We need a floor-standing, air-powered balancing manipulator for the catalogue. Buyers are small shops that assemble and test heavy units, then pack them in pallet boxes. Two people lift them by hand today, and one person should be able to do it. Expect 120 machines a year. It has to carry 80 kg at 2,400 mm from its centre, taken off a conveyor 700 mm high. Anywhere from a pallet box floor at 150 mm to a shelf at 1,300 mm, it should still reach 1,900 mm. The box's walls stand 600 mm above the floor. Ceilings are 3.8 m, the foot gets 600 x 600 mm of concrete floor, and the whole thing should stay under 450 kg.

The units are dry, about 150 mm high, with flat sides 140 to 170 mm apart. A stub shaft, 30 mm across, sticks out of each of those sides, 60 mm above the underside. The operator walks round the machine in either direction all day, so nothing may wind up, and must be able to turn the unit through 300 degrees. Moving it up or down should take no more than 100 N by hand. Left alone, it should stay put against a 60 N sideways push on the handle.

There's shop air at 0.6 MPa in a 12 mm tube, and no electricity at the post. If the air fails or a hose tears, the load must neither drop nor come loose, and nobody should be able to let go of a unit that's still hanging. Closing the grip must take both hands, so no fingers are in there.

## Design

**What has to be balanced**

The payload alone makes 80 x 9.81 x 2.4 = 1.9 kN m about the column. I estimate the arm and tool at about 115 kg, referred to the boom's end, and the whole moment on the column at about 4 kN m. The weight also changes by 80 kg each time a unit is gripped or set down, so the balance needs two settings.

A counterweight is the simple answer. For 195 kg on a 1,400 mm boom, even a 700 mm tail needs 390 kg, which with the structure breaks the 450 kg limit, and it cannot change with the load. A rope balancer is lighter, but lets the unit swing beside the box wall. I choose a rigid arm with one air cylinder carrying the weight and the operator supplying the motion.

**Reaching into the box without tilting**

The arm has a 1,400 mm boom that lifts and a 1,000 mm forearm that swings level. The jaw tips hang 1,846 mm below the boom's end pin. A single bar would tilt the head with it and swing them 0.87 m sideways at 28 degrees down. Two parallel bars, 170 mm apart, keep the head upright.

With the mast pin 2,560 mm up, a level boom puts the tips at 714 mm, just right for the conveyor, and there the reach is the full 2,400 mm. The forearm hangs under the head, and a long drop tube keeps the handle's foot 498 mm above the tips. When a unit goes down on the box floor, the handle is then about 50 mm above the wall.

The cylinder pulls down a 340 mm tail, so its rod is always in tension. Loaded, it needs 195 x 9.81 x 1,400 / 340 = 7.9 kN. A 125 mm bore with a 32 mm rod gives 5.7 kN at 0.5 MPa, which is too little. A 160 mm bore with a 40 mm rod gives 9.4 kN. The balance pressures come out near 0.25 MPa empty and 0.42 MPa loaded. The heights asked for need about 280 mm of stroke, so 250 falls short; 350 gives 28 degrees down and 34 up.

The lower cylinder pin stands 315 mm out, almost under the tail pin. The cylinder's lever then follows the load's so closely that their ratio changes by only ±1.75 % over the whole lift. That leaves about 34 N for the hand, before friction. To keep friction low, each boom pivot gets two tapered roller bearings. With the forearm square to the boom I estimate 14 kN on one of them, against a static rating of 44.

**Steel sections**

The column is 159 x 7.5 tube. 4 kN m over its 129 cm³ is 31 MPa, which reverses as the arm slews. The mast turns with the arm, so 5 mm of wall will do there, at 44 MPa, or about 55 beside its hand hole. The upper bar, 70 x 50 x 5, carries about 2.4 kN m where its tail plates end: 130 MPa, and some 10 more from the pull along it, in S355. The 60 x 60 x 5 forearm sees 1.4 kN m beside its elbow pad, or 83 MPa. The column's welds swing through 62 MPa; their fatigue life, and that of the bar's welds, has to be worked out before release.

At 120 a year I see no case for casting patterns. Nearly everything is laser-cut plate, sawn tube and turned rings, welded together. Bearing seats, pin holes and most bolted faces are finished after welding, because the welds pull them out of line.

**Three upright axes, turned by hand**

The slew must never wind up, so its air goes through the middle. A housing on the column holds a hollow C45 spindle in two tapered roller bearings, about 130 mm apart. 4 kN m over that is 31 kN each, and both are rated above 100 kN static. Air enters between two rotary seals and rises inside the mast. A hose loop would need an end stop.

The elbow's bearings are 51 mm apart and take about 30 kN each, against more than 80. The elbow folds 141 degrees either way, onto polyurethane buffers. The swivel has a single stop, which leaves 340 degrees and keeps the conduit to one turn round the drop tube.

Each axis has a disc brake worked by a short air cylinder. At slew and elbow the caliper floats, so both faces are gripped and the bearings see no thrust. At 0.6 MPa and a friction of 0.4 the slew holds 1,870 N x 0.4 x 2 x 0.145 m = 217 N m and the elbow 157. The swivel has one lining and holds 50 N m; its bearings take that 1.2 kN of thrust.

**Holding the unit**

Two jaws with rubber pads close on the flat sides, and a 38 mm notch in each tip passes the stub shaft. One jaw is fixed. The other runs on two ball rails, drawn in by an 80 mm cylinder with 50 mm of stroke. Between the pads there are 181 mm open and 131 shut. At 0.5 MPa the grip is 2.27 kN. With a friction of 0.5 on dry metal the two pads hold 2.27 kN, against 785 N of weight.

The grip acts well below the cylinder, and at 0.6 MPa that makes 570 N m. Ribs stiffen both jaws, and two blocks on each rail, 90 mm apart, take 3.2 kN each.

**Air does the thinking**

With no electricity, the logic is in valves. A selector remembers "loaded", so a torn tube from the handle cannot take the balance pressure off. A normally shut valve on the lift cylinder's port shuts the air in when the run signal stops, and its flow fuse shuts on a burst hose. A check valve on the grip cylinder keeps the jaws closed. "Release" first reads the lift cylinder's own pressure: if the unit still hangs, it is let down slowly and the jaws stay shut. A 5 litre reservoir keeps the brakes and controls alive when the supply goes.

The valves sit on a plate in a box on the mast, with a smaller box on the drop tube. One 25 mm conduit runs between them along the lower bar and forearm, hanging in loops at the pivots.

**Building and servicing it**

The column is anchored and levelled first. The slew unit, built and preloaded on the bench, goes on it, then the mast, fork, bars, head and cylinder. The control box, forearm, drop tube and gripper follow, then hoses, balance settings and a proof load. The valve plate comes out whole, once its outside tubes, the one valve on the box's wall and four screws are off. The same screws hold the box, and without them it would fall on the fitter. So two M8 screws of its own, behind the plate, keep it on the mast's rails. The bearings are greased through nipples or packed behind shields, and the lower brake linings have adjusting screws.

**Check against the brief**

- 80 kg at 2,400 mm: met at conveyor height, to be proof loaded.
- 1,900 mm over the height range: met, 2,161 mm at the top stop and 2,236 mm at the bottom.
- Heights of 150 to 1,300 mm: met, the tips travel from 57 to 1,497 mm. At the 1,300 mm shelf, though, the handle's foot is 1.8 m up and its "enable" button 2.0 m, an awkward height to work at. That stays open: the buyer must be asked whether a platform can stand at the shelf.
- Box wall at 600 mm: met, by about 50 mm.
- Ceiling: met, 3,383 mm with the boom up.
- Foot: met, 500 mm square plus screw heads. The anchors stand 170 mm deep and pull with up to about 4 kN each, so the buyer must say how thick the concrete is. The supply tube lies on the floor beside it. The operator would trip on it, so a clear way round is missed. It must go into a covered groove cut in the floor. That runs outside the foot's 600 mm, so the buyer has to allow it, and its depth and its distance from the anchors have to be worked out.
- Mass: estimated at 340 to 390 kg, to be weighed.
- Units 140 to 170 mm wide, with their shafts: met, with 165 mm under the ribs for their 150 mm of height. Oil on the pads would use up most of the grip's margin.
- Endless slew and 300 degrees at the unit: met.
- 100 N by hand: to be tested; geometry takes 34 N of it. Each kilogram off the set weight takes 10 N more, so the buyer must say how far the units differ.
- 60 N on the parked handle: met by calculation once "brake" is pressed, 217 / 2.75 m = 79 N with the arm straight and the handle outward. Left alone without that press it is missed, because letting go of the handle does not set the brakes. A sprung hold-to-run lever must replace the latching "brake" button, with "enable" keeping the run signal alive while both hands are on the buttons. The lever's place under the hand, and the valve that joins the two signals, have to be worked out.
- Air at 0.6 MPa, no electricity: met.
- Load kept on lost air or a torn hose, no release while hanging: provided for, to be tested, but missed if the shut-in air leaks or the boom is on its bottom stop. The lift has no mechanical brake. The shut-in air is springy, and a leak would let the arm sink slowly. A spring-set rod lock, for which room has to be worked out, must hold the boom when the run signal stops, and open only once the cylinder's pressure bears the load. "Release" must get no air until the lock is open, or a unit hanging on it above a leaked-out cylinder would read as set down and be let go. So would one hanging at the bottom stop, up to 50 mm above the floor: a valve tripped there must cut off "release". Once the air has failed, a leak at the grip cylinder would drop the unit, so its rod needs a spring-set lock too, with room still to be found.
- Both hands to close: missed in the strict sense. Two buttons must be held, but they are 162 mm apart and a large hand can span that. "Enable" must move level with "grip" and "release", at least 260 mm from both as ISO 13851 asks, which takes a wider handle. Whether that still swings clear of the control box, with the elbow folded and the boom up, must be checked.

**What can still sink, drop, pinch or trip**

The six changes asked for above are not yet in the model that follows. Each keeps someone from being hurt, so all six hold up its release.

design.py (build123d, millimetres) builds the pieces and their assembly, and ends with product, the parts list, where each made piece names the folder of its shop programs. Part 1 of 5:

FILE: design.py
"""Column-mounted pneumatic balancing manipulator: 80 kg at 2,400 reach."""

from functools import cache
from math import asin, atan2, cos, degrees, hypot, radians, sin, sqrt, tan
from typing import NamedTuple

from build123d import *


# ---------------------------------------------------------------- Axes and pose
SLEW, LIFT, ELBOW, SWIVEL = -9, 14, 141, 56
LIFT_LOW, LIFT_HIGH = -28, 34  # the ends of the cylinder's stroke; the jaws clear the floor under load
ELBOW_FOLD = ELBOW  # either way; there the forearm meets a buffer, which keeps the handle off the box and the reservoir
PIVOT_Z, BAR_SPACING = 2560, 170
BOOM, TAIL, FOREARM = 1400, 340, 1000
PAYLOAD = 80  # kg

# ---------------------------------------------------------------- Threads: ISO metric coarse
PITCH = {4: 0.7, 5: 0.8, 6: 1, 8: 1.25, 10: 1.5, 12: 1.75, 16: 2, 20: 2.5}
CLEAR = {4: 4.5, 5: 5.5, 6: 6.6, 8: 9, 10: 11, 12: 13.5, 16: 17.5, 20: 22}
SINK = 2.24  # head of an ISO 10642 screw, times its thread
BLIND_RUN_OUT = 2  # pitches of drilled hole under a blind thread
LEAD_IN = 0.5
SLIP = 0.04  # a pilot's clearance, off the shaft
WELD_SLIP = 0.4  # the same in a welded flange, whose bore shrinks by up to 0.3
CONE_FIT, CUP_FIT = -0.02, 0.03  # the load turns with the spindle, so a cone slides on g6 and its cup is tight in N7

# ---------------------------------------------------------------- Base and column
PLINTH, PLINTH_H = 500, 100
COVER_T, COVER_GAP = 3, 0.5  # it bears a foot; the gap is room for coats and folding, and the screws spring the walls across it
BASE, BASE_T, BASE_HOLE = PLINTH - 2 * (COVER_T + COVER_GAP), 16, 130  # under the covers
ANCHOR_FAR, ANCHOR_NEAR, JACK_CIRCLE = 200, 110, 410  # M20 floor anchors and M16 levelling jacks
COVER_SCREW_Y, COVER_THREAD = (60, 190), 12
GUSSET_T, GUSSET_TOP, GUSSET_REACH, GUSSET_FLAT, GUSSET_SLOT = 10, 338, 252, 15, 228
POST_D = 159
COLUMN_WALL, MAST_WALL = 7.5, 5  # the column's 31 MPa of bending reverse as the arm slews, the mast's do not
SLEW_Z = 1085
SLEW_FLANGE_D, SLEW_FLANGE_T, SLEW_BOLT_CIRCLE, SLEW_SPIGOT_D = 280, 20, 220, 146
SLEW_SOCKET_D, SLEW_SOCKET_DEPTH = POST_D + 1, 6  # locates a flange on its tube for welding
GROMMET_HOLE, GROMMET_BORE = 20, 14
TIES = ((-36, 346), (-55, 846), (-25, 1169))  # the supply hose's angle and height at each


# ---------------------------------------------------------------- Spindle units
class Spindle(NamedTuple):
    d: float  # bearing bore
    seat: float  # bearing outside
    width: float
    shoulder: float  # the housing's bore between the cups
    land: float = 0  # what the seal runs on
    seal: float = 0
    pitch: float = 0
    nut_d: float = 0
    nut_h: float = 0
    washer_d: float = 0
    washer_t: float = 0
    key: float = 0
    tab: float = 0  # how far the washer's key stands in
    bore: float = 0

    @property
    def key_depth(self):
        return self.tab + 0.5


BIG = Spindle(80, 125, 29, 113, 95, 12)  # ISO 355 32016 X
FOOT = Spindle(70, 110, 25, 100, 0, 0, 2, 92, 12, 98, 1.5, 8, 3.5, 48)  # ISO 355 32014 X, KM14, MB14
SMALL = Spindle(50, 80, 20, 72, 62, 8, 1.5, 70, 11, 74, 1.25, 6, 2.5, 20)  # ISO 355 32010 X, KM10, MB10
RELIEF_W, RELIEF_DEPTH = 4, 1.3

# Slew unit, from the face between its flanges
SLEW_HOUSING_TOP, SLEW_HOUSING_FOOT = 197, -8
# The slew is endless. The supply passes from a ring groove in the housing, between two rotary seals, into the spindle and up its middle.
# The spindle is stepped, so the seals pass clear over its thread and keyway, and ride up a cone of 15 degrees onto their journal.
AIR_Z, AIR_ANGLE, AIR_LAND_H, AIR_LAND_BORE, AIR_JOURNAL, AIR_RAMP = 128, 50, 40, 75.3, 74.92, 9
AIR_GROOVE_W, AIR_WAY, AIR_WAY_MOUTH, SLEW_POCKET_TOP = 12, 10, 14, 100
AIR_SEAL_D, AIR_SEAL_W, AIR_SEAL_PITCH = 86, 4.2, 26  # ISO 7425-2 grooves
AIR_VENT_D, AIR_VENT_CIRCLE = 4, 94  # leads what passes the upper seal down to the cap's hole
AIR_PORT, AIR_PORT_PITCH, AIR_PORT_THREAD = 16, 1.5, 14
SLEW_LOWER_SEAT, SLEW_UPPER_SEAT = 54, 155
SLEW_CAP_D, SLEW_CAP_T, SLEW_CAP_CIRCLE, SLEW_CAP_THREAD = 138, 3, 126, 11
SLEW_DISC_CIRCLE, SLEW_DISC_THREAD = 142, 14
SLEW_HUB_D, SLEW_HUB_Z, SLEW_HUB_T = 148, 208, 25
SLEW_HUB_CIRCLE, SLEW_PILOT_D = 122, 60
DISC_T, DISC_GAP = 8, 5

# Elbow and swivel units, from the face between their flanges
ARM_FLANGE_D, CAP_FLANGE_T, HOUSING_FLANGE_T, ARM_BOLT_CIRCLE = 200, 15, 12, 170
ARM_HOUSING_D, ELBOW_LENGTH, SWIVEL_LENGTH = 115, 86, 61
ARM_SPIGOT_D, ARM_SPIGOT_H, CAP_RECESS, ARM_UPPER_SEAT = 100, 9, 10, -26
WELD_CHAMFER = 4  # the groove of a butt or socket weld
HUB_D, HUB_T, HUB_CIRCLE = 130, 16, 106
DISC_PILOT_D, HUB_PILOT_D, PILOT_H = 66, 40, 4
NECK_D, NECK_H, NECK_FLANGE_T = 76, 36, 14


# ---------------------------------------------------------------- Air cylinders and brakes
class Compact(NamedTuple):
    """A double-acting thin cylinder of the SDA series, with a tapped rod."""

    bore: float
    stroke: float
    side: float
    pitch: float
    length: float
    screw: float
    rod: float
    rod_thread: float
    proud: float


class Brake(NamedTuple):
    disc: float
    hub: float  # what its shelf is welded to
    cylinder: Compact
    rise: float  # from the disc to the shelf
    shelf_t: float
    anvil: bool = True  # the cylinder and a lower jaw float as one caliper

    @property
    def pad_r(self):
        return self.disc / 2 - PAD_INSET

    @property
    def anvil_screw(self):
        return self.cylinder.side / 2 + 8

    @property
    def anvil_end(self):
        return self.anvil_screw + 12

    @property
    def shelf_top(self):
        return self.rise + self.shelf_t

    @property
    def cylinder_z(self):
        return self.shelf_top + (CALIPER_T if self.anvil else 0)


CAP_HEAD = {4: 7, 5: 8.5, 6: 10, 8: 13, 10: 16, 12: 18, 16: 24}
# At 0.6 MPa and a friction of 0.4 the brakes hold 215, 155 and 50 N m
LARGE_COMPACT, SMALL_COMPACT = Compact(63, 5, 75, 60, 37, 6, 20, 10, 9), Compact(50, 5, 62, 48, 33, 6, 20, 10, 9)
SLEW_BRAKE = Brake(330, POST_D, LARGE_COMPACT, 29, 12)
ARM_BRAKE = Brake(250, ARM_HOUSING_D, LARGE_COMPACT, 11, 20)
SWIVEL_BRAKE = Brake(ARM_BRAKE.disc, ARM_HOUSING_D, SMALL_COMPACT, 10, 10, anvil=False)
SLEW_BRAKE_ANGLE, ELBOW_BRAKE_ANGLE, SWIVEL_BRAKE_ANGLE = -90, -90, 60
PAD_D, PAD_INSET, LINING_T, PAD_LIFT, PAD_PLAY, PAD_HEAD = 32, 20, 3, 1, 0.8, 6
PAD_FIT, PAD_BUSH_D, PAD_BUSH_L, BUSH_FIT = 0.1, 38, 30, 0.04  # ISO 4379, s6 in H7; it takes the slew pad's drag
KEY_HOLE_D, KEY_HOLE_CIRCLE = 18, 165  # lets a key and the caliper's inner screws through an arm disc
PAD_STEM, PAD_SCREW_STEM, PAD_NECK_D, PAD_NECK, ANVIL_THREAD = 14, 22, 8, 3, 20
PAD_SKIRT, PAD_SKIRT_BORE = 8, 21  # the swivel's holder reaches up round the rod into its guide
ANVIL_W, ANVIL_POST, ANVIL_JAW, ANVIL_THROAT, ANVIL_FILLET, ANVIL_SCREW_PITCH = 40, 25, 12, 11, 9, 20
CALIPER_T, CALIPER_PLAY, CALIPER_SHELF_W, CALIPER_SHELF_RIM = 8, 0.3, 60, 10  # the anvil slides in a window of its shelf
STOP_HOLES, STOP_CIRCLE, STOP_SCREW, SWIVEL_STOP_ANGLE = 12, 146, 8, 75  # the swivel's stop keeps the conduit to one turn round the tube
BUFFER_D, BUFFER_L, BUFFER_STUD, BUFFER_R = 30, 20, 10, 145
STOP_W, STOP_T, STOP_POST_X, STOP_BLOCK_H, STOP_BLOCK_X = 70, 20, 131, 30, (127, 165)

# ---------------------------------------------------------------- Mast and fork
MAST_FOOT_Z, MAST_FOOT_T = SLEW_Z + SLEW_HUB_Z + SLEW_HUB_T, 17
MAST_SPIGOT_D, MAST_SPIGOT_H = POST_D - 2 * MAST_WALL - 0.6, 5  # locates the tube and backs its butt weld
HAND_HOLE_D, HAND_HOLE_Z, MAST_PLATE_HOLE = 90, 85, 140  # ways to the hub's screws and the supply's fitting, from behind and from above
FORK_Z, MAST_PLATE, MAST_PLATE_T, FORK_BOLT_PITCH = 2210, 220, 20, 180
FORK_DOWEL_X, FORK_TOP_THREAD, FORK_PLATE_HOLE = 92, 20, 90
CHEEK_TOP, CHEEK_T, FORK_GAP = 2740, 12, 110
FORK_TOP_T, FORK_TOP_Z, FORK_SCREW_PITCH = 20, 2716, 82
FORK_TOP_WINDOW = (170, 50)
SHELF_Z, SHELF_T, SHELF_W, SHELF_START, SHELF_END = 1488, 16, 150, 45, 400
WEB_T, WEB_GAP, WEB_ROOT, WEB_TIP = 8, 50, 125, 15
CYLINDER_X, CYLINDER_Z, LUG_W = 315, 1548, 140
RAIL_L, RAIL_H, RAIL_T, BOX_SCREW_PITCH = 200, 40, 12, (170, 250)
BOX_HOLDING_X = 50  # two more screws hold the control box while its valve plate is out

# ---------------------------------------------------------------- Boom
BAR_H, BAR_W, BAR_WALL, BAR_END = 70, 50, 5, 22
BOSS_D, LONG_BOSS, SHORT_BOSS = 80, 100, 66
# Each pivot has two tapered roller bearings, back to back. With the forearm square to the boom one takes 14 kN; its static rating is 44.
PIVOT = Spindle(30, 62, 17.25, 55)  # ISO 355 30206
PIN_D, SPACER_D, SHIELD_RECESS, SHIELD_T, SHIELD_GAP = PIVOT.d, 38, 3, 2.5, 0.3
PIVOT_SEAT = PIVOT.width + SHIELD_RECESS
PIN_PLAY, PIN_END_GAP = 0.02, 0.25  # a pin ends short of its caps, so they clamp cheeks, spacers and inner rings
PIN_CAP_D, PIN_CAP_T = 42, 7
TAIL_T, TAIL_H, TAIL_HUB_H, TAIL_NOSE, TAIL_END, TAIL_SPACER_X = 12, 88, 130, 165, 382, 210
TAIL_PIN_D, EYE_W, EYE_D, EYE_LENGTH = 35, 43, 80, 125  # ISO 8139 rod end M36 x 2
TAIL_SPACER_THREAD, PIN_THREAD = 18, 16
BAR_CLIP_X = (-1085, -760, -440)
UPPER_BAR_VENT = (-BOOM / 2,)  # for welding
HEAD_W, HEAD_GAP, HEAD_DEPTH, HEAD_TOP, HEAD_TAPER, HEAD_WEB_T = 140, 76, 300, 40, 70, 6
HEAD_SCREW_Z = (-70, -258)

# Balance cylinder, ISO 15552, from its lower pin
BORE, STROKE, ROD_D, ROD_THREAD = 160, 350, 40, 36
END_COVER, END_COVER_T, TIE_PITCH, BARREL_WALL, BODY_LENGTH = 175, 50, 140, 4, 530
CLEVIS_H, CLEVIS_T, EAR_W, EAR_GAP = 59, 20, 130, 30
NOSE_D, NOSE_H, PORT_D, PORT_X = 56, 55, 26.4, 22  # G3/4 ports
COVER_SPIGOT, PISTON_H, PISTON_THREAD = 10, 60, 30

# ---------------------------------------------------------------- Forearm and tool
ARM_TUBE, FOREARM_WALL, DROP_WALL, FOREARM_OVERHANG, END_CAP_T = 60, 5, 4, 50, 3
FOREARM_PAD_T, DROP_FLANGE_T = 20, 12
FOREARM_CLIP_X = (260, 520, 780)
TOOL_DROP = 830  # from the swivel's flange to the tool flange
SOCKET, SOCKET_WALL, SOCKET_H, CROSS_HOLE, CROSS_BOLT_Z, PINCH_SCREW_Z = 80, 8, 140, 10.5, (88, 122), (50, 105)
CRUSH_SLEEVE_D, CRUSH_SLEEVE_L = 18, SOCKET - 2 * SOCKET_WALL - 0.1  # welded in, and dressed to suit the socket
TOOL_FLANGE_D, TOOL_FLANGE_T, TOOL_CIRCLE = 140, 11, 116
TOOL_DOWEL_D, TOOL_DOWEL_L, TOOL_DOWEL_CIRCLE = 8, 20, 122
JAW_W, JAW_T, JAW_H, JAW_CORNER, NOTCH_W, NOTCH_H = 130, 15, 325, 20, 38, 70
FIXED_JAW_Y, OPEN_JAW_Y, GRIPPER_FRONT, GRIPPER_BACK = -90, 115, -115, 215
GRIP_CYLINDER, GRIP_Z = Compact(80, 50, 94, 74, 91, 8, 25, 16, 12), 80
# The grip's 570 N m go through ribs, and through two blocks in line on each rail: 3.2 kN on a block whose static rating is 28
GUIDE_GAUGE, GUIDE_Y, GUIDE_L, GUIDE_PITCH, GUIDE_H = 66, 102, 220, 60, 30  # ball rail size 20
BLOCK_L, BLOCK_HOLES, BLOCK_Y, BLOCK_PITCH = 77.5, (32, 36), 13, 90  # from the jaw's inner face
RAIL_SEAT_W, RAIL_SEAT_DEPTH, RAIL_SEAT_R = 26, 1, 10  # each rail lies against its seat's inner edge
CARRIAGE_W, CARRIAGE_L, CARRIAGE_T = 112, 146, 10
RIB_T, RIB_TIP, FRAME_RIB_TOP, FRAME_RIB_LEG, RIB_H, JAW_RIB_W, RIB_NOTCH = 6, 8, 36, 50, 160, 68, 22
JAW_PAD_W, JAW_PAD_H, JAW_PAD_T, PAD_SCREW_PITCH, PAD_SCREW_Z = 110, 105, 6, 74, 35
PAD_NOSE_T, PAD_NOSE_H, PAD_RAMP, PAD_RAMP_TIP = 10, 22, 20, 1  # a ramp leads the part in and shields the rubber's edge
SENSOR_Z, SENSOR_THREAD, ROLLER_Z, ROLLER_WINDOW = 204, 8, 84, 12  # the roller stands in a window of the pad
ROD_SLEEVE_D, ROD_SLEEVE_BORE, ROD_NOSE_D, ROD_FLOAT, ROD_END_PLAY = 30, 16.5, 21, 1, 0.3  # the rod floats in the jaw
CLAMP_Z, CLAMP_H, CLAMP_W, CLAMP_T, CLAMP_BOLT_PITCH = -361, 235, 100, 8, (72, 186)
HANDLE_X, HANDLE_Z, HANDLE_TILT, HANDLE_L, HANDLE_W = 175, -380, 30, 348, 340
HANDLE_TUBE, HANDLE_WALL, HANDLE_BEND, HANDLE_ARM_T = 25, 2, 50, 12
PANEL_W, PANEL_T, BUTTON_HOLE = 130, 5, 22.5
TRAY_L, TRAY_W, TRAY_H, TRAY_LIP, TRAY_AT = 206, 90, 64, 20, 173
# From the tray's middle. The jaws move only while one hand holds "enable" and the other a button at the far end
BUTTON_AT = {"enable": (-80, 22), "load": (44, 0), "grip": (82, 22), "release": (82, -22), "brake": (6, 0), "stop": (-38, 0)}

# ---------------------------------------------------------------- Boxes and air
SHEET_T = 1.5
BOX_Z, DOOR_W, DOOR_H, BOX_DEPTH, DOOR_RIM = 1875, 300, 400, 150, 18
DOOR_GAP, GASKET_T, GASKET_W = 5, 5, 10
BOX_W, BOX_H, BOX_WALL = DOOR_W - 2 * (SHEET_T + DOOR_GAP), DOOR_H - 2 * (SHEET_T + DOOR_GAP), 145
LOCK_X, LOCK_CUTOUT, LOCK_SCREW_PITCH = 88, (22, 62), 78
CAM_Z, CAM_T, CAM_REACH, LOCK_OPEN = 121, 3, 51, -90  # the lock stands open; a quarter turn takes its cam behind the keeper
KEEPER, KEEPER_RAMP = (12, 50), (15, 2)  # the ramp draws the door onto its gasket
HINGE_X, HINGE_Z, HINGE_PITCH, DOOR_SWING = -DOOR_W / 2 - 5, 136, 280, 110
VALVE_PLATE, VALVE_PLATE_T, STANDOFF_H, STANDOFF_BORE = (256, 360), 2, 16, 8.5
AIR_ENTRY_Y, OUTLET_Z = 15, 104
TOOL_BOX, TOOL_BOX_SCREW_PITCH, LID_RIM = (120, 232, 82), (70, 110), 16
LID_GAP = 0.5  # room for coats and folding; the screws spring the walls across it
TANK_D, TANK_L = 140, 380  # 5 litres
MAIN_CONDUIT, BRANCH_CONDUIT, LARGE_GLAND, SMALL_GLAND, CLIP_H = 25, 18, 32, 25, 24


class Valve(NamedTuple):
    """A bought valve, screwed from behind, with its push-in fittings (x, y, tube) on its face."""

    bought: str
    size: tuple
    at: tuple
    ports: dict
    grams: int
    dial: tuple = ()


AIR_SET = Valve("air service unit G3/8: lockout valve, filter regulator, mist separator, 1 MPa", (140, 44, 40), (0, 128),
    {"in": (-58, 0, 12), "out": (58, 10, 10), "sense": (58, -12, 4)}, 900, (0, 0))
CHECK_VALVE = Valve("check valve G3/8", (26, 70, 26), (108, 30), {"in": (0, 22, 10), "out": (0, -22, 10)}, 120)
MANIFOLD = Valve("air manifold G3/8, five outlets", (26, 150, 26), (-114, 0),
    {"in": (0, 52, 10), "empty": (0, 28, 6), "loaded": (0, -20, 6), "main": (0, 4, 10), "brake": (0, -44, 6), "tool": (0, -66, 8)}, 220)
PILOT_REGULATOR = Valve("pilot regulator G1/8, 0.01 to 0.8 MPa, with gauge", (56, 36, 36), (0, 0), {"in": (-21, 0, 6), "out": (21, 0, 6)}, 180, (0, 0))
PILOT_REGULATORS_AT = ((-50, 15), (-50, -65))
SELECTOR = Valve("double-piloted 3/2 memory valve G1/8, reset dominant, with shuttle valve and outlet throttle", (30, 70, 28), (48, -8),
    {"empty": (-6, 25, 6), "loaded": (-6, -25, 6), "out": (7, 10, 6), "set": (7, -14, 4), "reset": (-7, -2, 4), "lost": (-7, -13, 4)}, 170)
MAIN_REGULATOR = Valve("air-piloted precision regulator G1/2, relieving, 0.01 to 0.8 MPa", (66, 66, 34), (35, -115),
    {"in": (-20, 20, 10), "out": (-20, -20, 12), "pilot": (20, 20, 6)}, 700)
LOAD_VALVE = Valve("pressure-switched 5/2 valve M5, 0.1 to 0.6 MPa, adjustable", (30, 50, 24), (100, -48),
    {"in": (-7, -2, 4), "lower": (7, 16, 4), "open": (-7, -16, 4), "open tap": (-7, 12, 4), "pilot": (7, 2, 4)}, 130)
LOWERING_VALVE = Valve("air-piloted 3/2 valve G1/2, normally open, with exhaust throttle", (54, 30, 26), (98, 88),
    {"in": (-17, 0, 12), "out": (17, 0, 12), "pilot": (0, -9, 4)}, 210)
BRAKE_VALVE = Valve("air-piloted 5/2 brake valve G1/8, spring return, on a sub-base with AND valve and inlet check valve", (70, 44, 28), (-42, -138),
    {"in": (-26, 13, 6), "slew on": (27, 13, 6), "slew off": (27, -1, 6), "arm on": (11, 13, 6), "arm off": (11, -1, 6),
     "run": (-6, 0, 4), "run tap": (-10, 13, 4), "supply": (-20, -10, 4)}, 240)
BLOCKING_VALVE = Valve("supply-sensing blocking valve G1/2", (30, 54, 26), (0, 0),
    {"in": (0, -17, 12), "out": (0, 17, 12), "pilot": (-7, 0, 4), "pilot tap": (7, 0, 4)}, 190)
GRIP_VALVE = Valve("air-piloted 5/3 grip valve G1/8, centre vented, opening dominant, on a sub-base with taps, shuttle valve and throttles", (40, 76, 24), (-5, 0),
    {"in": (-10, 28, 8), "close": (-10, -28, 6), "open": (10, -28, 6), "release": (10, 30, 4), "indicator": (10, 18, 4), "grip": (10, 7, 4),
     "buttons": (10, -4, 4), "sensors": (10, -16, 4), "hold": (-10, 14, 4), "close tap": (-10, 2, 4), "open tap": (-10, -10, 4)}, 320)
CLAMP_VALVE = Valve("differential-pressure 3/2 valve M5, open above 0.4 MPa, three outlets", (26, 60, 24), (-41, 0),
    {"in": (-6, -23, 4), "open": (-6, -10, 4), "close": (-6, 2, 4), "hold": (-6, 14, 4), "out": (6, -22, 4), "indicator": (6, 24, 4)}, 120)
FITTING_H = 14

# ---------------------------------------------------------------- Patterns
HERE, FLIP, ACROSS, ALONG = Pos(), Rot(180, 0, 0), Rot(90, 0, 0), Rot(0, 90, 0)  # a piece's z as it is, turned over, to -y, to +x
ON_FLOOR = (Align.CENTER, Align.CENTER, Align.MIN)


def up(z):
    return Pos(0, 0, z)


def turn(angle):
    return Rot(0, 0, angle)


def ring(diameter, count, start=0):
    return [turn(start + 360 / count * k) * Pos(diameter / 2, 0) for k in range(count)]


def square(x_pitch, y_pitch):
    return [Pos(i * x_pitch / 2, j * y_pitch / 2) for i in (-1, 1) for j in (-1, 1)]


def each(frames, *more):
    """Every place of one pattern within every place of another."""
    frames = frames if isinstance(frames, list) else [frames]
    if not more:
        return frames
    return [frame * place for frame in frames for place in each(*more)]


def pair(gap, t):
    """Two upright plates of thickness t, gap apart, each with its top face toward -y."""
    return [Pos(0, -gap / 2) * ACROSS, Pos(0, gap / 2 + t) * ACROSS]


def ends(length):
    """Both ends of a pin along z, each facing outward."""
    return [up(length / 2), FLIP * up(length / 2)]


ANCHORS = square(2 * ANCHOR_FAR, 2 * ANCHOR_NEAR) + square(2 * ANCHOR_NEAR, 2 * ANCHOR_FAR)
JACKS = ring(JACK_CIRCLE, 4)
GUSSETS = ring(POST_D, 4, 45)
SLEW_BOLTS = ring(SLEW_BOLT_CIRCLE, 8)
SLEW_CAP_SCREWS = ring(SLEW_CAP_CIRCLE, 4, 45)
SLEW_DISC_SCREWS = ring(SLEW_DISC_CIRCLE, 6)
SLEW_HUB_SCREWS = ring(SLEW_HUB_CIRCLE, 12)
FORK_BOLTS = ring(FORK_BOLT_PITCH * sqrt(2), 4, 45)
FORK_DOWELS = ring(2 * FORK_DOWEL_X, 2)
FORK_SCREWS = [Pos(k * FORK_SCREW_PITCH, 0) for k in (-1, 0, 1)]
CHEEK_SCREWS = each(Pos(0, FORK_TOP_Z - PIVOT_Z), FORK_SCREWS)
FORK_TOP_THREADS = each(up(FORK_TOP_T / 2) * ACROSS, ends(FORK_GAP), FORK_SCREWS)
BAR_PINS = [HERE, Pos(0, -BAR_SPACING)]
HEAD_SCREWS = [Pos(0, z) for z in HEAD_SCREW_Z]
TIE_RODS = square(TIE_PITCH, TIE_PITCH)
ARM_BOLTS = ring(ARM_BOLT_CIRCLE, 6)
HUB_SCREWS = ring(HUB_CIRCLE, 6)
FOREARM_SCREWS = [HUB_SCREWS[k] for k in (1, 2, 4, 5)]
ARM_DISC_SCREWS = ring(HUB_CIRCLE, 6, 30)
ARM_STOP_HOLES = ring(STOP_CIRCLE, STOP_HOLES, 180 / STOP_HOLES)
STOP_FINGER = Pos(STOP_CIRCLE / 2 - SWIVEL_BRAKE.pad_r, 0)
BLOCK_ANGLE, BLOCK_FACE = 180 - ELBOW_FOLD, ARM_TUBE / 2 + BUFFER_L  # the stop block's flanks lie parallel to the folded forearm
BUFFERS = [turn(k * BLOCK_ANGLE) * Pos(BUFFER_R, -k * BLOCK_FACE, STOP_BLOCK_H / 2) * Rot(-k * 90, 0, 0) for k in (1, -1)]
KEY_HOLE = Pos(-KEY_HOLE_CIRCLE / 2, 0)
FOREARM_CLIPS = [Pos(x, 0, -ARM_TUBE / 2) * FLIP for x in FOREARM_CLIP_X]
CROSS_BOLTS = [up(z) * ALONG for z in CROSS_BOLT_Z]
PINCH_SCREWS = [up(z) * ACROSS for z in PINCH_SCREW_Z]
TOOL_SCREWS = ring(TOOL_CIRCLE, 4)  # opposite the socket's flats, clear of its weld
TOOL_DOWELS = ring(TOOL_DOWEL_CIRCLE, 4, 45)[2:]
GUIDES = [Pos(k * GUIDE_GAUGE / 2, 0) for k in (-1, 1)]
GUIDE_SCREWS = [Pos(0, (k - 1.5) * GUIDE_PITCH) for k in range(4)]
BLOCKS = square(GUIDE_GAUGE, BLOCK_PITCH)
RAIL_THREADS = each(Pos(0, GUIDE_Y), GUIDES, GUIDE_SCREWS)
JAW_PAD_SCREWS = [Pos(k * PAD_SCREW_PITCH / 2, PAD_SCREW_Z) for k in (-1, 1)]
SENSOR_SCREWS = [Pos(k * 14, 0) for k in (-1, 1)]
SENSOR_THREADS = each(Pos(0, JAW_H - SENSOR_Z) * FLIP, SENSOR_SCREWS)
BOX_SCREWS = square(*BOX_SCREW_PITCH)
BOX_HOLDING_SCREWS = [Pos(BOX_HOLDING_X, k * BOX_SCREW_PITCH[1] / 2) for k in (-1, 1)]
RAIL_SCREWS = ring(BOX_SCREW_PITCH[0], 2) + [Pos(BOX_HOLDING_X, 0)]
LOCK_SCREWS = ring(LOCK_SCREW_PITCH, 2, 90)
BUTTONS = [Pos(TRAY_AT + x, y) for x, y in BUTTON_AT.values()]
TRAY_SCREWS = square(TRAY_L - 40, TRAY_W + TRAY_LIP + 2)


def anvil_screws(brake):
    return [Pos(brake.anvil_screw, k * ANVIL_SCREW_PITCH / 2) for k in (-1, 1)]


def cylinder_screws(cylinder):
    return square(cylinder.pitch, cylinder.pitch)


def valve_screws(valve):
    wide, high, _ = valve.size
    return ring(wide - 24, 2) if wide > high else ring(high - 24, 2, 90)


def wall(size, side, along, height):
    """A place on the outside of a tray's wall, facing outward; its x runs up the wall."""
    x, y = {"right": (1, 0), "left": (-1, 0), "top": (0, 1), "bottom": (0, -1)}[side]
    origin = (x * size[0] / 2 + abs(y) * along, y * size[1] / 2 + abs(x) * along, height)
    return Plane(origin, x_dir=(0, 0, 1), z_dir=(x, y, 0)).location


COVER_THREADS = [wall((BASE, BASE), side, k * y, BASE_T / 2) for side in ("left", "right") for y in COVER_SCREW_Y for k in (-1, 1)]
BOX_GLAND = wall((BOX_W, BOX_H), "bottom", 8, OUTLET_Z)
BOX_GROMMETS = [wall((BOX_W, BOX_H), side, along, OUTLET_Z) for side, along in (("bottom", -118), ("bottom", -66), ("bottom", 62), ("right", 168), ("right", 140))]
BLOCKING_VALVE_AT = wall((BOX_W, BOX_H), "right", -115, OUTLET_Z)
TOOL_BOX_INLET, TOOL_BOX_OUTLET = wall(TOOL_BOX, "top", 0, 33), wall(TOOL_BOX, "bottom", 0, 33)
TOOL_BOX_BRANCH = wall(TOOL_BOX, "right", -88, 33)
INDICATORS = [wall(TOOL_BOX, "right", y, 33) for y in (86, 52)]
LID_SCREW_X = (-38, 38)
TRAY_GLAND = wall((TRAY_L, TRAY_W), "left", -22, 30)
PLATE_VALVES = [(v, Pos(*v.at)) for v in (AIR_SET, CHECK_VALVE, MANIFOLD, SELECTOR, MAIN_REGULATOR, LOAD_VALVE, LOWERING_VALVE, BRAKE_VALVE)]
PLATE_VALVES += [(PILOT_REGULATOR, Pos(*at)) for at in PILOT_REGULATORS_AT]
TOOL_VALVES = [(v, Pos(*v.at)) for v in (GRIP_VALVE, CLAMP_VALVE)]
BOX_VENTS = [Pos(k * 20, 28 - BOX_H / 2) for k in range(-3, 4)]  # in the back, for the valves' exhaust


# ---------------------------------------------------------------- Sketches and features that many pieces share
def half_section(*corners):
    """The section of a turned piece through corners (diameter, z); a third number chamfers that corner."""
    with BuildSketch(Plane.XZ) as section:
        Polygon(*[(c[0] / 2, c[1]) for c in corners], align=None)
        for d, z, size in (c for c in corners if len(c) == 3):
            chamfer(section.vertices().sort_by_distance((d / 2, z, 0))[0], size)
    return section.sketch


def hollow_section(wide, high, thickness):
    """Cold-formed hollow section, EN 10219."""
    with BuildSketch() as section:
        RectangleRounded(wide, high, 2 * thickness)
        RectangleRounded(wide - 2 * thickness, high - 2 * thickness, thickness, mode=Mode.SUBTRACT)
    return section.sketch


def channel(plane, span, height, t, lip=0):
    """Sheet folded up at both edges with an inside radius of t, and out again to a lip."""
    half = span / 2
    outside = [(half, 0), (half, height - t), (half + lip, height - t), (half + lip, height)] if lip else [(half, 0), (half, height)]
    right = [*outside, (half - t, height), (half - t, t)]
    bends = [(half, 0, 2 * t), (half - t, t, t)] + ([(half, height - t, t), (half - t, height, 2 * t)] if lip else [])
    with BuildSketch(plane) as section:
        Polygon(*right, *[(-x, y) for x, y in right[::-1]], align=None)
        for x, y, radius in bends:
            for side in (-1, 1):
                fillet(section.vertices().sort_by_distance((side * x, y, 0))[0], radius)
    return section.sketch


@cache
def tray(length, width, height, t, lip=0):
    """A folded tray on z = 0, with relieved corners; its long walls may have lips."""
    relief, gap = 3 * t, t + 0.2
    with BuildPart() as folded:
        Box(length - 4 * t, width - 4 * t, t, align=ON_FLOOR)
        extrude(channel(Plane.XZ, length, height - (2 * t if lip else 0), t), width / 2 - relief, both=True)
        extrude(channel(Plane.YZ, width, height, t, lip), length / 2 - relief, both=True)
        flat = height - (4 * t if lip else 2 * t)
        with Locations(*ring(length - t, 2)), Locations(up(2 * t)):
            Box(t, width - 2 * gap, flat, align=ON_FLOOR)
        with Locations(*ring(width - t, 2, 90)), Locations(up(2 * t)):
            Box(t, length - 2 * gap, flat, align=ON_FLOOR)
    return folded.part


@cache
def blind_thread(size, depth):
    """What tap and tap drill take out under z = 0."""
    core = round(size - PITCH[size], 1)
    drilled = depth + BLIND_RUN_OUT * PITCH[size]
    with BuildPart() as hole:
        revolve(half_section((0, 0), (size, 0), (size, -depth), (core, -depth), (core, -drilled), (0, -drilled - core / 2 / tan(radians(59)))), Axis.Z)
    return hole.part


def holes(places, diameter, depth=None):
    with Locations(*each(places)):
        Hole(diameter / 2, depth)


def tapped(places, size, depth):
    with Locations(*each(places)):
        add(blind_thread(size, depth), mode=Mode.SUBTRACT)


def countersunk(places, size):
    with Locations(*each(places)):
        CounterSinkHole(CLEAR[size] / 2, SINK * size / 2, counter_sink_angle=90)


def rod(places, diameter, length, mode=Mode.ADD):
    with Locations(*each(places)):
        Cylinder(diameter / 2, length, align=ON_FLOOR, mode=mode)


def block(places, length, width, height, mode=Mode.ADD):
    with Locations(*each(places)):
        Box(length, width, height, align=ON_FLOOR, mode=mode)


def hexagon(across_flats, z=0):
    with BuildSketch(Plane.XY.offset(z)) as section:
        RegularPolygon(across_flats / 2, 6, major_radius=False)
    return section.sketch


def sleeve(outside, bore, length, edge=LEAD_IN):
    with BuildPart() as piece:
        revolve(half_section((bore, 0), (outside, 0, edge), (outside, length, edge), (bore, length)), Axis.Z)
    return piece.part


def on_post(y):
    """How far out the mast's skin lies, y beside its middle."""
    return sqrt((POST_D / 2) ** 2 - y**2)


# ================================================================ Base and column
def make_base_plate():
    with BuildPart() as plate:
        with BuildSketch():
            RectangleRounded(BASE, BASE, 10)
            Circle(BASE_HOLE / 2, mode=Mode.SUBTRACT)  # drains the column
        extrude(amount=BASE_T)
        holes(ANCHORS, CLEAR[20])
        holes(JACKS, 16)
        tapped(COVER_THREADS, 6, COVER_THREAD)
    return plate.part


def make_gusset():
    reach, height, clip = GUSSET_REACH - POST_D / 2, GUSSET_TOP - BASE_T, 12
    with BuildPart() as gusset:
        with BuildSketch():
            Polygon((clip, 0), (reach, 0), (reach, 8), (GUSSET_FLAT, height), (0, height), (0, clip), align=None)
        extrude(amount=GUSSET_T)
    return gusset.part


def make_plinth_cover():
    """One half, drawn upside down; it drops over two gussets."""
    with BuildPart() as cover:
        add(tray(PLINTH, PLINTH, PLINTH_H - 1, COVER_T))
        split(bisect_by=Plane.XZ.offset(-0.25), keep=Keep.BOTTOM)
        with BuildSketch():
            Circle(POST_D / 2 + 1.5)
            with PolarLocations(GUSSET_SLOT / 2, 2, 45, 180):
                Rectangle(GUSSET_SLOT, GUSSET_T + 4)
        extrude(amount=COVER_T, mode=Mode.SUBTRACT)
        holes([wall((PLINTH, PLINTH), side, y, PLINTH_H - BASE_T / 2) for side in ("left", "right") for y in COVER_SCREW_Y], CLEAR[6], COVER_T)
    return cover.part


SLEW_SHOULDER = SLEW_FLANGE_T - SLEW_SOCKET_DEPTH


def post(length, thickness):
    """A length of the column's tube."""
    with BuildPart() as tube:
        with BuildSketch():
            Circle(POST_D / 2)
            Circle(POST_D / 2 - thickness, mode=Mode.SUBTRACT)
        extrude(amount=length)
    return tube.part


def make_column():
    return post(SLEW_Z - SLEW_SHOULDER - BASE_T, COLUMN_WALL)


def make_slew_flange():
    with BuildPart() as flange:
        revolve(half_section(
            (SLEW_SPIGOT_D, 0, 1), (SLEW_FLANGE_D, 0, 1), (SLEW_FLANGE_D, SLEW_FLANGE_T, 1), (SLEW_SOCKET_D, SLEW_FLANGE_T, WELD_CHAMFER),
            (SLEW_SOCKET_D, SLEW_SHOULDER), (SLEW_SPIGOT_D, SLEW_SHOULDER, 1)), Axis.Z)
        holes(SLEW_BOLTS, CLEAR[16])
    return flange.part


# ================================================================ Slew unit
GREASE_THREAD, GREASE_WAY = 6, 3


def grease_way(place, depth):
    tapped(place, 6, GREASE_THREAD)
    holes(place, GREASE_WAY, depth)


AIR_LAND = (AIR_Z - AIR_LAND_H / 2, AIR_Z + AIR_LAND_H / 2)
AIR_SEALS = [AIR_Z + k * AIR_SEAL_PITCH / 2 - AIR_SEAL_W / 2 for k in (-1, 1)]
AIR_GROOVE = AIR_Z - AIR_GROOVE_W / 2
AIR_INLET = turn(AIR_ANGLE) * Pos(POST_D / 2, 0, AIR_Z) * ALONG
AIR_VENT = turn(AIR_ANGLE + 180) * Pos(AIR_VENT_CIRCLE / 2, 0, AIR_LAND[1])
SLEW_NIPPLES = [turn(120) * Pos(POST_D / 2, 0, z) * ALONG for z in (SLEW_LOWER_SEAT + 6, SLEW_UPPER_SEAT - 4)]  # one for each bearing


def make_slew_housing():
    upper, lower, spigot = BIG.seat - CUP_FIT, FOOT.seat - CUP_FIT, SLEW_SPIGOT_D - WELD_SLIP
    top, foot, (low, high) = SLEW_HOUSING_TOP, SLEW_HOUSING_FOOT, AIR_LAND
    with BuildPart() as housing:
        revolve(half_section(
            (lower, foot, 1), (spigot, foot, 1), (spigot, SLEW_SHOULDER), (POST_D, SLEW_SHOULDER, LEAD_IN),
            (POST_D, top, 1), (upper, top, 1), (upper, SLEW_UPPER_SEAT), (BIG.shoulder, SLEW_UPPER_SEAT),
            (BIG.shoulder, high), (AIR_LAND_BORE, high, 1), (AIR_LAND_BORE, low, 1), (FOOT.shoulder, low),
            (FOOT.shoulder, SLEW_LOWER_SEAT), (lower, SLEW_LOWER_SEAT)), Axis.Z)
        rod([up(z) for z in AIR_SEALS], AIR_SEAL_D, AIR_SEAL_W, Mode.SUBTRACT)
        rod(up(AIR_GROOVE), AIR_SEAL_D, AIR_GROOVE_W, Mode.SUBTRACT)
        holes(AIR_VENT, AIR_VENT_D, AIR_LAND_H)
        tapped(each(up(top), SLEW_DISC_SCREWS), 8, SLEW_DISC_THREAD)
        tapped(each(up(foot) * FLIP, SLEW_CAP_SCREWS), 5, SLEW_CAP_THREAD)
        grease_way(SLEW_NIPPLES, (POST_D - FOOT.shoulder) / 2 + 1)
        holes(AIR_INLET, AIR_PORT, AIR_PORT_THREAD)
        holes(AIR_INLET, AIR_PORT - AIR_PORT_PITCH, POST_D / 2)
    return housing.part


def make_slew_cap():
    with BuildPart() as cap:
        with BuildSketch():
            Circle(SLEW_CAP_D / 2)
            Circle(2, mode=Mode.SUBTRACT)  # lets out spent grease and leaked air
        extrude(amount=SLEW_CAP_T)
        holes(SLEW_CAP_SCREWS, CLEAR[5])
    return cap.part


def brake_disc(brake, bore, screws):
    with BuildPart() as disc:
        with BuildSketch():
            Circle(brake.disc / 2)
            Circle(bore / 2, mode=Mode.SUBTRACT)
        extrude(amount=DISC_T)
        countersunk(each(up(DISC_T), screws), 8)
    return disc.part


def make_slew_disc():
    return brake_disc(SLEW_BRAKE, BIG.land + 6, SLEW_DISC_SCREWS)


def washer_keyway(size, end, relief):
    """DIN 5406: the groove for a tab washer's key, from the spindle's end to its bearing seat."""
    with BuildSketch(Plane.YZ.offset(size.d / 2 - size.key_depth)) as slot:
        with Locations((0, end)):
            SlotOverall(2 * abs(relief - end), size.key, rotation=90)
    extrude(slot.sketch, size.key_depth + 1, mode=Mode.SUBTRACT)


SLEW_NUT_FACE = SLEW_LOWER_SEAT - FOOT.width - FOOT.washer_t
SLEW_SPINDLE_END = round(SLEW_NUT_FACE - FOOT.nut_h - 3)
SLEW_RELIEF = SLEW_LOWER_SEAT - FOOT.width + RELIEF_W + 1  # where the seat begins
SLEW_SPINDLE_TOP = SLEW_HUB_Z + SLEW_HUB_T + 6
JOURNAL = (AIR_LAND[0] - 4, SLEW_UPPER_SEAT - 2)
AIR_CROSS_HOLE = turn(90) * Pos(AIR_JOURNAL / 2, 0, AIR_Z) * ALONG


def make_slew_spindle():
    """The cross hole's mouth is countersunk and polished, so the upper seal passes it unhurt."""
    end, relief, cone, top = SLEW_SPINDLE_END, SLEW_RELIEF, SLEW_UPPER_SEAT + BIG.width, SLEW_SPINDLE_TOP
    hub, root, pilot = SLEW_HUB_Z + SLEW_HUB_T, FOOT.d - 2 * RELIEF_DEPTH, SLEW_PILOT_D - WELD_SLIP
    lower, upper, (start, stop), way_d = FOOT.d + CONE_FIT, BIG.d + CONE_FIT, JOURNAL, AIR_PORT - AIR_PORT_PITCH
    with BuildPart() as spindle:
        revolve(half_section(
            (0, SLEW_POCKET_TOP), (FOOT.bore, SLEW_POCKET_TOP),
            (FOOT.bore, end), (FOOT.d, end, 1.5), (FOOT.d, relief - RELIEF_W), (root, relief - RELIEF_W), (root, relief), (lower, relief),
            (lower, start - AIR_RAMP), (AIR_JOURNAL, start), (AIR_JOURNAL, stop), (upper, stop, 1),
            (upper, cone), (BIG.land, cone, 1), (BIG.land, SLEW_HUB_Z), (SLEW_HUB_D, SLEW_HUB_Z, LEAD_IN), (SLEW_HUB_D, hub, 1),
            (pilot, hub), (pilot, top, 1), (way_d, top), (way_d, AIR_GROOVE), (0, AIR_GROOVE - way_d / 2 / tan(radians(59)))), Axis.Z)
        holes(up(top), AIR_PORT, AIR_PORT_THREAD)
        with Locations(AIR_CROSS_HOLE):
            CounterSinkHole(AIR_WAY / 2, AIR_WAY_MOUTH / 2, AIR_JOURNAL / 2, counter_sink_angle=90)
        holes(each(up(hub), SLEW_HUB_SCREWS), 10, SLEW_HUB_T)
        washer_keyway(FOOT, end, relief)
    return spindle.part


# ================================================================ Brake calipers; the origin lies on the pad's axis
# At slew and elbow the cylinder, its plate and the anvil float as one. Released, they rest on the shelf with both linings clear;
# the upper lining then lifts them until the lower one bears as hard. The shelf takes the drag.
PAD_GUIDE_D = PAD_D + 0.3


def shelf_outline(brake, wide, end):
    """From the round that it is welded to, out to end."""
    hub = brake.hub / 2
    root = sqrt(hub**2 - (wide / 2 - 3) ** 2) - brake.pad_r
    with BuildSketch() as outline:
        Polygon((root, -wide / 2), (end, -wide / 2), (end, wide / 2), (root, wide / 2), align=None)
        fillet(outline.vertices().group_by(Axis.X)[-1], 4)
        with Locations((-brake.pad_r, 0)):
            Circle(hub, mode=Mode.SUBTRACT)
    return outline.sketch


def caliper_shelf(brake, guide):
    with BuildPart() as shelf:
        extrude(shelf_outline(brake, CALIPER_SHELF_W, brake.anvil_end + CALIPER_SHELF_RIM), brake.shelf_t)
        holes(HERE, guide)
        window = (brake.anvil_end - ANVIL_POST + 2 * CALIPER_PLAY, ANVIL_W + 2 * CALIPER_PLAY)
        block(Pos((ANVIL_POST + brake.anvil_end) / 2, 0), *window, brake.shelf_t, Mode.SUBTRACT)
    return shelf.part


def make_slew_brake_shelf():
    return caliper_shelf(SLEW_BRAKE, PAD_BUSH_D)


def make_elbow_brake_shelf():
    return caliper_shelf(ARM_BRAKE, PAD_GUIDE_D)


def make_swivel_brake_shelf():
    """Its guide is open, so cylinder and pad slide out from under the flange."""
    brake, cylinder = SWIVEL_BRAKE, SWIVEL_BRAKE.cylinder
    with BuildPart() as shelf:
        extrude(shelf_outline(brake, cylinder.side + 10, cylinder.side / 2 + 4), brake.shelf_t)
        holes(HERE, PAD_GUIDE_D)
        block(Pos(PAD_D, 0), 2 * PAD_D, PAD_GUIDE_D, brake.shelf_t, Mode.SUBTRACT)
        countersunk(each(FLIP, cylinder_screws(cylinder)), cylinder.screw)
        holes(STOP_FINGER, STOP_SCREW)
    return shelf.part


def make_caliper_plate():
    brake, half = ARM_BRAKE, LARGE_COMPACT.side / 2
    side = [(-half, half), (half + 2, half), (brake.anvil_end, ANVIL_W / 2)]
    with BuildPart() as plate:
        with BuildSketch() as outline:
            Polygon(*[(x, -y) for x, y in side], *side[::-1], align=None)
            fillet(outline.vertices(), 3)
            Circle(LARGE_COMPACT.rod / 2 + 1, mode=Mode.SUBTRACT)
        extrude(amount=CALIPER_T)
        countersunk(each(FLIP, cylinder_screws(LARGE_COMPACT)), LARGE_COMPACT.screw)
        holes(anvil_screws(brake), CLEAR[8])
    return plate.part


def anvil(brake):
    """The caliper's lower jaw, hung under its plate at z = 0."""
    jaw, nose = -(brake.shelf_top + DISC_T + ANVIL_THROAT), -PAD_D / 2
    with BuildPart() as piece:
        with BuildSketch(Plane.XZ) as side:
            Polygon((nose, jaw - ANVIL_JAW), (brake.anvil_end, jaw - ANVIL_JAW), (brake.anvil_end, 0), (ANVIL_POST, 0), (ANVIL_POST, jaw), (nose, jaw), align=None)
            fillet(side.vertices().sort_by_distance((ANVIL_POST, jaw, 0))[0], ANVIL_FILLET)
            chamfer(side.vertices().sort_by_distance((brake.anvil_end, jaw - ANVIL_JAW, 0))[0], 8)
        extrude(amount=ANVIL_W / 2, both=True)
        tapped(anvil_screws(brake), 8, ANVIL_THREAD)
        holes(up(jaw), 10, ANVIL_JAW)
    return piece.part


def make_slew_anvil():
    return anvil(SLEW_BRAKE)


def make_elbow_anvil():
    return anvil(ARM_BRAKE)


def pad_stud(head, stem):
    """A head for a lining at z = 0, with an M10 stem."""
    with BuildPart() as stud:
        revolve(half_section(
            (0, 0), (PAD_D - PAD_FIT, 0, LEAD_IN), (PAD_D - PAD_FIT, head, LEAD_IN), (PAD_NECK_D, head), (PAD_NECK_D, head + PAD_NECK),
            (10, head + PAD_NECK), (10, head + stem, 1), (0, head + stem)), Axis.Z)
    return stud.part


def holder_head(brake):
    return brake.cylinder_z - brake.cylinder.proud - PAD_LIFT - LINING_T


def make_slew_pad_holder():
    return pad_stud(holder_head(SLEW_BRAKE), PAD_STEM)


def make_arm_pad_holder():
    return pad_stud(holder_head(ARM_BRAKE), PAD_STEM)


def make_swivel_pad_holder():
    """A cup on an M10 stud."""
    floor, outside = holder_head(SWIVEL_BRAKE), PAD_D - PAD_FIT
    with BuildPart() as cup:
        revolve(half_section(
            (10, 0), (outside, 0, LEAD_IN), (outside, floor + PAD_SKIRT, LEAD_IN), (PAD_SKIRT_BORE, floor + PAD_SKIRT, LEAD_IN),
            (PAD_SKIRT_BORE, floor), (10, floor)), Axis.Z)
    return cup.part


SCREWDRIVER_SLOT = (2, 2.5)


def make_pad_screw():
    """Sets the lower lining's gap, and takes up its wear."""
    with BuildPart() as screw:
        add(pad_stud(PAD_HEAD, PAD_SCREW_STEM))
        block(up(PAD_HEAD + PAD_SCREW_STEM) * FLIP, 12, *SCREWDRIVER_SLOT, Mode.SUBTRACT)
    return screw.part


def make_lining():
    with BuildPart() as lining:
        rod(HERE, PAD_D - 2, LINING_T)
    return lining.part


def make_pad_bush():
    return sleeve(PAD_BUSH_D + BUSH_FIT, PAD_D, PAD_BUSH_L)


# ================================================================ Mast and fork
MAST_TUBE_Z = MAST_FOOT_Z + MAST_FOOT_T
MAST_HOLE = Pos(0, -POST_D / 2, BOX_Z + AIR_ENTRY_Y - MAST_TUBE_Z) * ACROSS
HAND_HOLE = Pos(0, POST_D / 2, HAND_HOLE_Z) * Rot(-90, 0, 0)


def make_mast_foot():
    top = MAST_FOOT_T + MAST_SPIGOT_H
    with BuildPart() as foot:
        revolve(half_section(
            (SLEW_PILOT_D, 0, 1), (POST_D, 0, 1), (POST_D, MAST_FOOT_T, WELD_CHAMFER), (MAST_SPIGOT_D, MAST_FOOT_T), (MAST_SPIGOT_D, top, 1),
            (SLEW_PILOT_D, top, 1)), Axis.Z)
        holes(SLEW_HUB_SCREWS, CLEAR[10])
    return foot.part


def make_mast_tube():
    with BuildPart() as tube:
        add(post(FORK_Z - MAST_PLATE_T - MAST_TUBE_Z, MAST_WALL))
        holes(MAST_HOLE, GROMMET_HOLE, 2 * MAST_WALL)
        holes(HAND_HOLE, HAND_HOLE_D, POST_D / 2)
    return tube.part


def square_flange(hole):
    with BuildPart() as plate:
        with BuildSketch():
            RectangleRounded(MAST_PLATE, MAST_PLATE, 5)
            Circle(hole / 2, mode=Mode.SUBTRACT)
        extrude(amount=MAST_PLATE_T)
        holes(FORK_BOLTS, CLEAR[12])
        holes(FORK_DOWELS, 10)
    return plate.part


def make_mast_plate():
    return square_flange(MAST_PLATE_HOLE)


def make_fork_plate():
    return square_flange(FORK_PLATE_HOLE)


def make_bracket_shelf():
    with BuildPart() as shelf:
        with BuildSketch() as outline:
            with Locations((SHELF_START, 0)):
                Rectangle(SHELF_END - SHELF_START, SHELF_W, align=(Align.MIN, Align.CENTER))
            fillet(outline.vertices().group_by(Axis.X)[-1], 10)
            Circle(POST_D / 2, mode=Mode.SUBTRACT)
        extrude(amount=SHELF_T)
    return shelf.part


def make_bracket_web():
    root, tip = on_post(WEB_GAP / 2), SHELF_END - 10
    with BuildPart() as web:
        with BuildSketch():
            Polygon((root, 0), (root, -WEB_ROOT), (tip, -WEB_TIP), (tip, 0), align=None)
        extrude(amount=WEB_T)
    return web.part


def lug(base, height, radius, bore, thickness):
    """An eye on the origin, whose foot lies height below it."""
    with BuildPart() as piece:
        with BuildSketch():
            reach = hypot(base / 2, height)
            slope = degrees(asin(radius / reach) + atan2(height, base / 2))
            touch = Vector(radius, 0).rotate(Axis.Z, 90 - slope)
            Polygon((-base / 2, -height), (base / 2, -height), (touch.X, touch.Y), (-touch.X, touch.Y), align=None)
            Circle(radius)
        extrude(amount=thickness)
        holes(HERE, bore)
    return piece.part


def make_bracket_lug():
    return lug(LUG_W, CYLINDER_Z - SHELF_Z, 36, PIN_D, CHEEK_T)

def make_box_rail():
    with BuildPart() as rail:
        with BuildSketch():
            RectangleRounded(RAIL_L, RAIL_H, 5)
        extrude(amount=RAIL_T)
        holes(RAIL_SCREWS, 8)
    return rail.part


def make_fork_cheek():
    """The origin is the upper pin."""
    foot, top = FORK_Z + MAST_PLATE_T - PIVOT_Z, CHEEK_TOP - PIVOT_Z
    with BuildPart() as cheek:
        with BuildSketch() as outline:
            with Locations((0, foot)):
                Rectangle(MAST_PLATE - 4, top - foot, align=(Align.CENTER, Align.MIN))
            fillet(outline.vertices().group_by(Axis.Y)[-1], 4)
        extrude(amount=CHEEK_T)
        holes(BAR_PINS, PIN_D)
        holes(CHEEK_SCREWS, CLEAR[10])
    return cheek.part


def make_fork_top():
    with BuildPart() as plate:
        with BuildSketch():
            Rectangle(MAST_PLATE - 4, FORK_GAP)
            RectangleRounded(*FORK_TOP_WINDOW, 15, mode=Mode.SUBTRACT)
        extrude(amount=FORK_TOP_T)
        tapped(FORK_TOP_THREADS, 10, FORK_TOP_THREAD)
    return plate.part


# ================================================================ Boom
def under_bar(spots):
    return [Pos(x, 0, -BAR_H / 2) * FLIP for x in spots]


def boom_bar(clips):
    """From the mast's pin at the origin to the head's; both ends are coped to their bosses."""
    with BuildPart() as bar:
        extrude(Plane.YZ.offset(-BAR_END) * hollow_section(BAR_W, BAR_H, BAR_WALL), 2 * BAR_END - BOOM)
        holes([ACROSS, Pos(-BOOM, 0) * ACROSS], BOSS_D)
        holes(under_bar(clips), 5, BAR_WALL)
    return bar.part


def make_upper_bar():
    return boom_bar(UPPER_BAR_VENT)


def make_lower_bar():
    return boom_bar(BAR_CLIP_X)


def boss(length):
    seat, end, shoulder = PIVOT.seat - CUP_FIT, length / 2, length / 2 - PIVOT_SEAT
    with BuildPart() as piece:
        revolve(half_section(
            (seat, -end, LEAD_IN), (BOSS_D, -end, 1), (BOSS_D, end, 1), (seat, end, LEAD_IN),
            (seat, shoulder), (PIVOT.shoulder, shoulder), (PIVOT.shoulder, -shoulder), (seat, -shoulder)), Axis.Z)
    return piece.part


def make_long_boss():
    return boss(LONG_BOSS)


def make_short_boss():
    return boss(SHORT_BOSS)


def make_tail_plate():
    hub, tail = TAIL_HUB_H / 2, TAIL_H / 2
    upper = [(-TAIL_NOSE, BAR_H / 2 - 10), (-TAIL_NOSE + 30, hub), (20, hub), (95, tail), (TAIL_END, tail)]
    with BuildPart() as plate:
        with BuildSketch() as outline:
            Polygon(*[(x, -y) for x, y in upper], *upper[::-1], align=None)
            fillet(outline.vertices(), 18)
            Circle(BOSS_D / 2 + 0.2, mode=Mode.SUBTRACT)
        extrude(amount=TAIL_T)
        holes(Pos(TAIL, 0), TAIL_PIN_D)
        holes(Pos(TAIL_SPACER_X, 0), CLEAR[10])
    return plate.part


def stay(length):
    """A spacer between two plates, tapped M10 at both ends."""
    with BuildPart() as spacer:
        add(sleeve(25, 10 - PITCH[10], length))
        holes(each(up(length / 2), ends(length)), 10, TAIL_SPACER_THREAD)
    return spacer.part


def make_tail_spacer():
    return stay(BAR_W)


def make_head_spacer():
    return stay(HEAD_GAP)


def pin(diameter, between_caps):
    """Tapped M8 at both ends for its caps."""
    length = between_caps - 2 * PIN_END_GAP
    with BuildPart() as piece:
        revolve(half_section((0, -length / 2), (diameter - PIN_PLAY, -length / 2, 1), (diameter - PIN_PLAY, length / 2, 1), (0, length / 2)), Axis.Z)
        tapped(ends(length), 8, PIN_THREAD)
    return piece.part


LONG_PIN, SHORT_PIN, TAIL_PIN = FORK_GAP + 2 * CHEEK_T, HEAD_GAP + 2 * CHEEK_T, BAR_W + 2 * TAIL_T
SIDE_SPACER = (FORK_GAP - LONG_BOSS) / 2 + SHIELD_RECESS  # faced to suit the welded gap


def make_long_pin():
    return pin(PIN_D, LONG_PIN)


def make_short_pin():
    return pin(PIN_D, SHORT_PIN)


def make_tail_pin():
    return pin(TAIL_PIN_D, TAIL_PIN)


def make_pin_cap():
    with BuildPart() as cap:
        revolve(half_section((0, 0), (PIN_CAP_D, 0, LEAD_IN), (PIN_CAP_D, PIN_CAP_T, 1.5), (0, PIN_CAP_T)), Axis.Z)
        countersunk(up(PIN_CAP_T), 8)
    return cap.part


def cone_spacer(boss_length):
    """Takes the caps' clamp past the rollers; it is faced to suit its boss and bearings, for 0.02 to 0.05 of end play."""
    return sleeve(SPACER_D, PIN_D + 0.3, boss_length - 2 * PIVOT_SEAT)


def make_long_spacer():
    return cone_spacer(LONG_BOSS)


def make_short_spacer():
    return cone_spacer(SHORT_BOSS)


def make_side_spacer():
    """Its flange runs inside the boss, and keeps the grease in."""
    bore, shield = PIN_D + 0.3, PIVOT.seat - 2 * SHIELD_GAP
    with BuildPart() as spacer:
        revolve(half_section(
            (bore, 0), (shield, 0, LEAD_IN), (shield, SHIELD_T), (SPACER_D, SHIELD_T), (SPACER_D, SIDE_SPACER, LEAD_IN), (bore, SIDE_SPACER)), Axis.Z)
    return spacer.part


def make_eye_spacer():
    return sleeve(PIN_CAP_D, TAIL_PIN_D + 0.3, (BAR_W - EYE_W) / 2)


def make_clevis_plate():
    with BuildPart() as plate:
        with BuildSketch():
            RectangleRounded(END_COVER, END_COVER, 12)
        extrude(amount=CLEVIS_T)
        holes(TIE_RODS, CLEAR[16])
    return plate.part


def make_clevis_ear():
    return lug(EAR_W, CLEVIS_H, 52, BOSS_D + 0.4, WEB_T)


def make_head_cheek():
    """The origin is the upper pin."""
    half = HEAD_W / 2
    with BuildPart() as cheek:
        with BuildSketch() as outline:
            Polygon((-half, -HEAD_DEPTH), (half, -HEAD_DEPTH), (half, -HEAD_TAPER), (45, HEAD_TOP), (-45, HEAD_TOP), (-half, -HEAD_TAPER), align=None)
            fillet(outline.vertices().group_by(Axis.Y)[-1], 30)
            fillet(outline.vertices().filter_by_position(Axis.Y, -HEAD_TAPER - 1, -HEAD_TAPER + 1), 150)
        extrude(amount=CHEEK_T)
        holes(BAR_PINS, PIN_D)
        holes(HEAD_SCREWS, CLEAR[10])
    return cheek.part


def make_head_web():
    """Joins the cheeks on the head's outer side"""
    with BuildPart() as web:
        block(HERE, HEAD_DEPTH - HEAD_TAPER - 20, HEAD_GAP, HEAD_WEB_T)
    return web.part


# ================================================================ Elbow and swivel
def make_cap_flange():
    with BuildPart() as flange:
        revolve(half_section((0, CAP_RECESS), (ARM_SPIGOT_D, CAP_RECESS), (ARM_SPIGOT_D, 0, LEAD_IN), (ARM_FLANGE_D, 0, 1), (ARM_FLANGE_D, CAP_FLANGE_T, 1),
            (0, CAP_FLANGE_T)), Axis.Z)
        holes(ARM_BOLTS, CLEAR[10])
    return flange.part


def make_housing_flange():
    with BuildPart() as flange:
        revolve(half_section((ARM_SPIGOT_D, 0, 1), (ARM_FLANGE_D, 0, 1), (ARM_FLANGE_D, HOUSING_FLANGE_T, 1),
            (ARM_SPIGOT_D, HOUSING_FLANGE_T, WELD_CHAMFER)), Axis.Z)
        holes(ARM_BOLTS, 10)
    return flange.part


ARM_NIPPLE = turn(180) * Pos(ARM_HOUSING_D / 2, 0, ARM_UPPER_SEAT - 3) * ALONG  # opposite the caliper
ARM_NUT_FACE = ARM_UPPER_SEAT + SMALL.width + SMALL.washer_t
ARM_SPINDLE_END = ARM_SPIGOT_H - 1
ARM_RELIEF = ARM_UPPER_SEAT + SMALL.width - RELIEF_W - 1  # where the seat begins


def lower_seat(length):
    return -length + SMALL.seal + 1 + SMALL.width
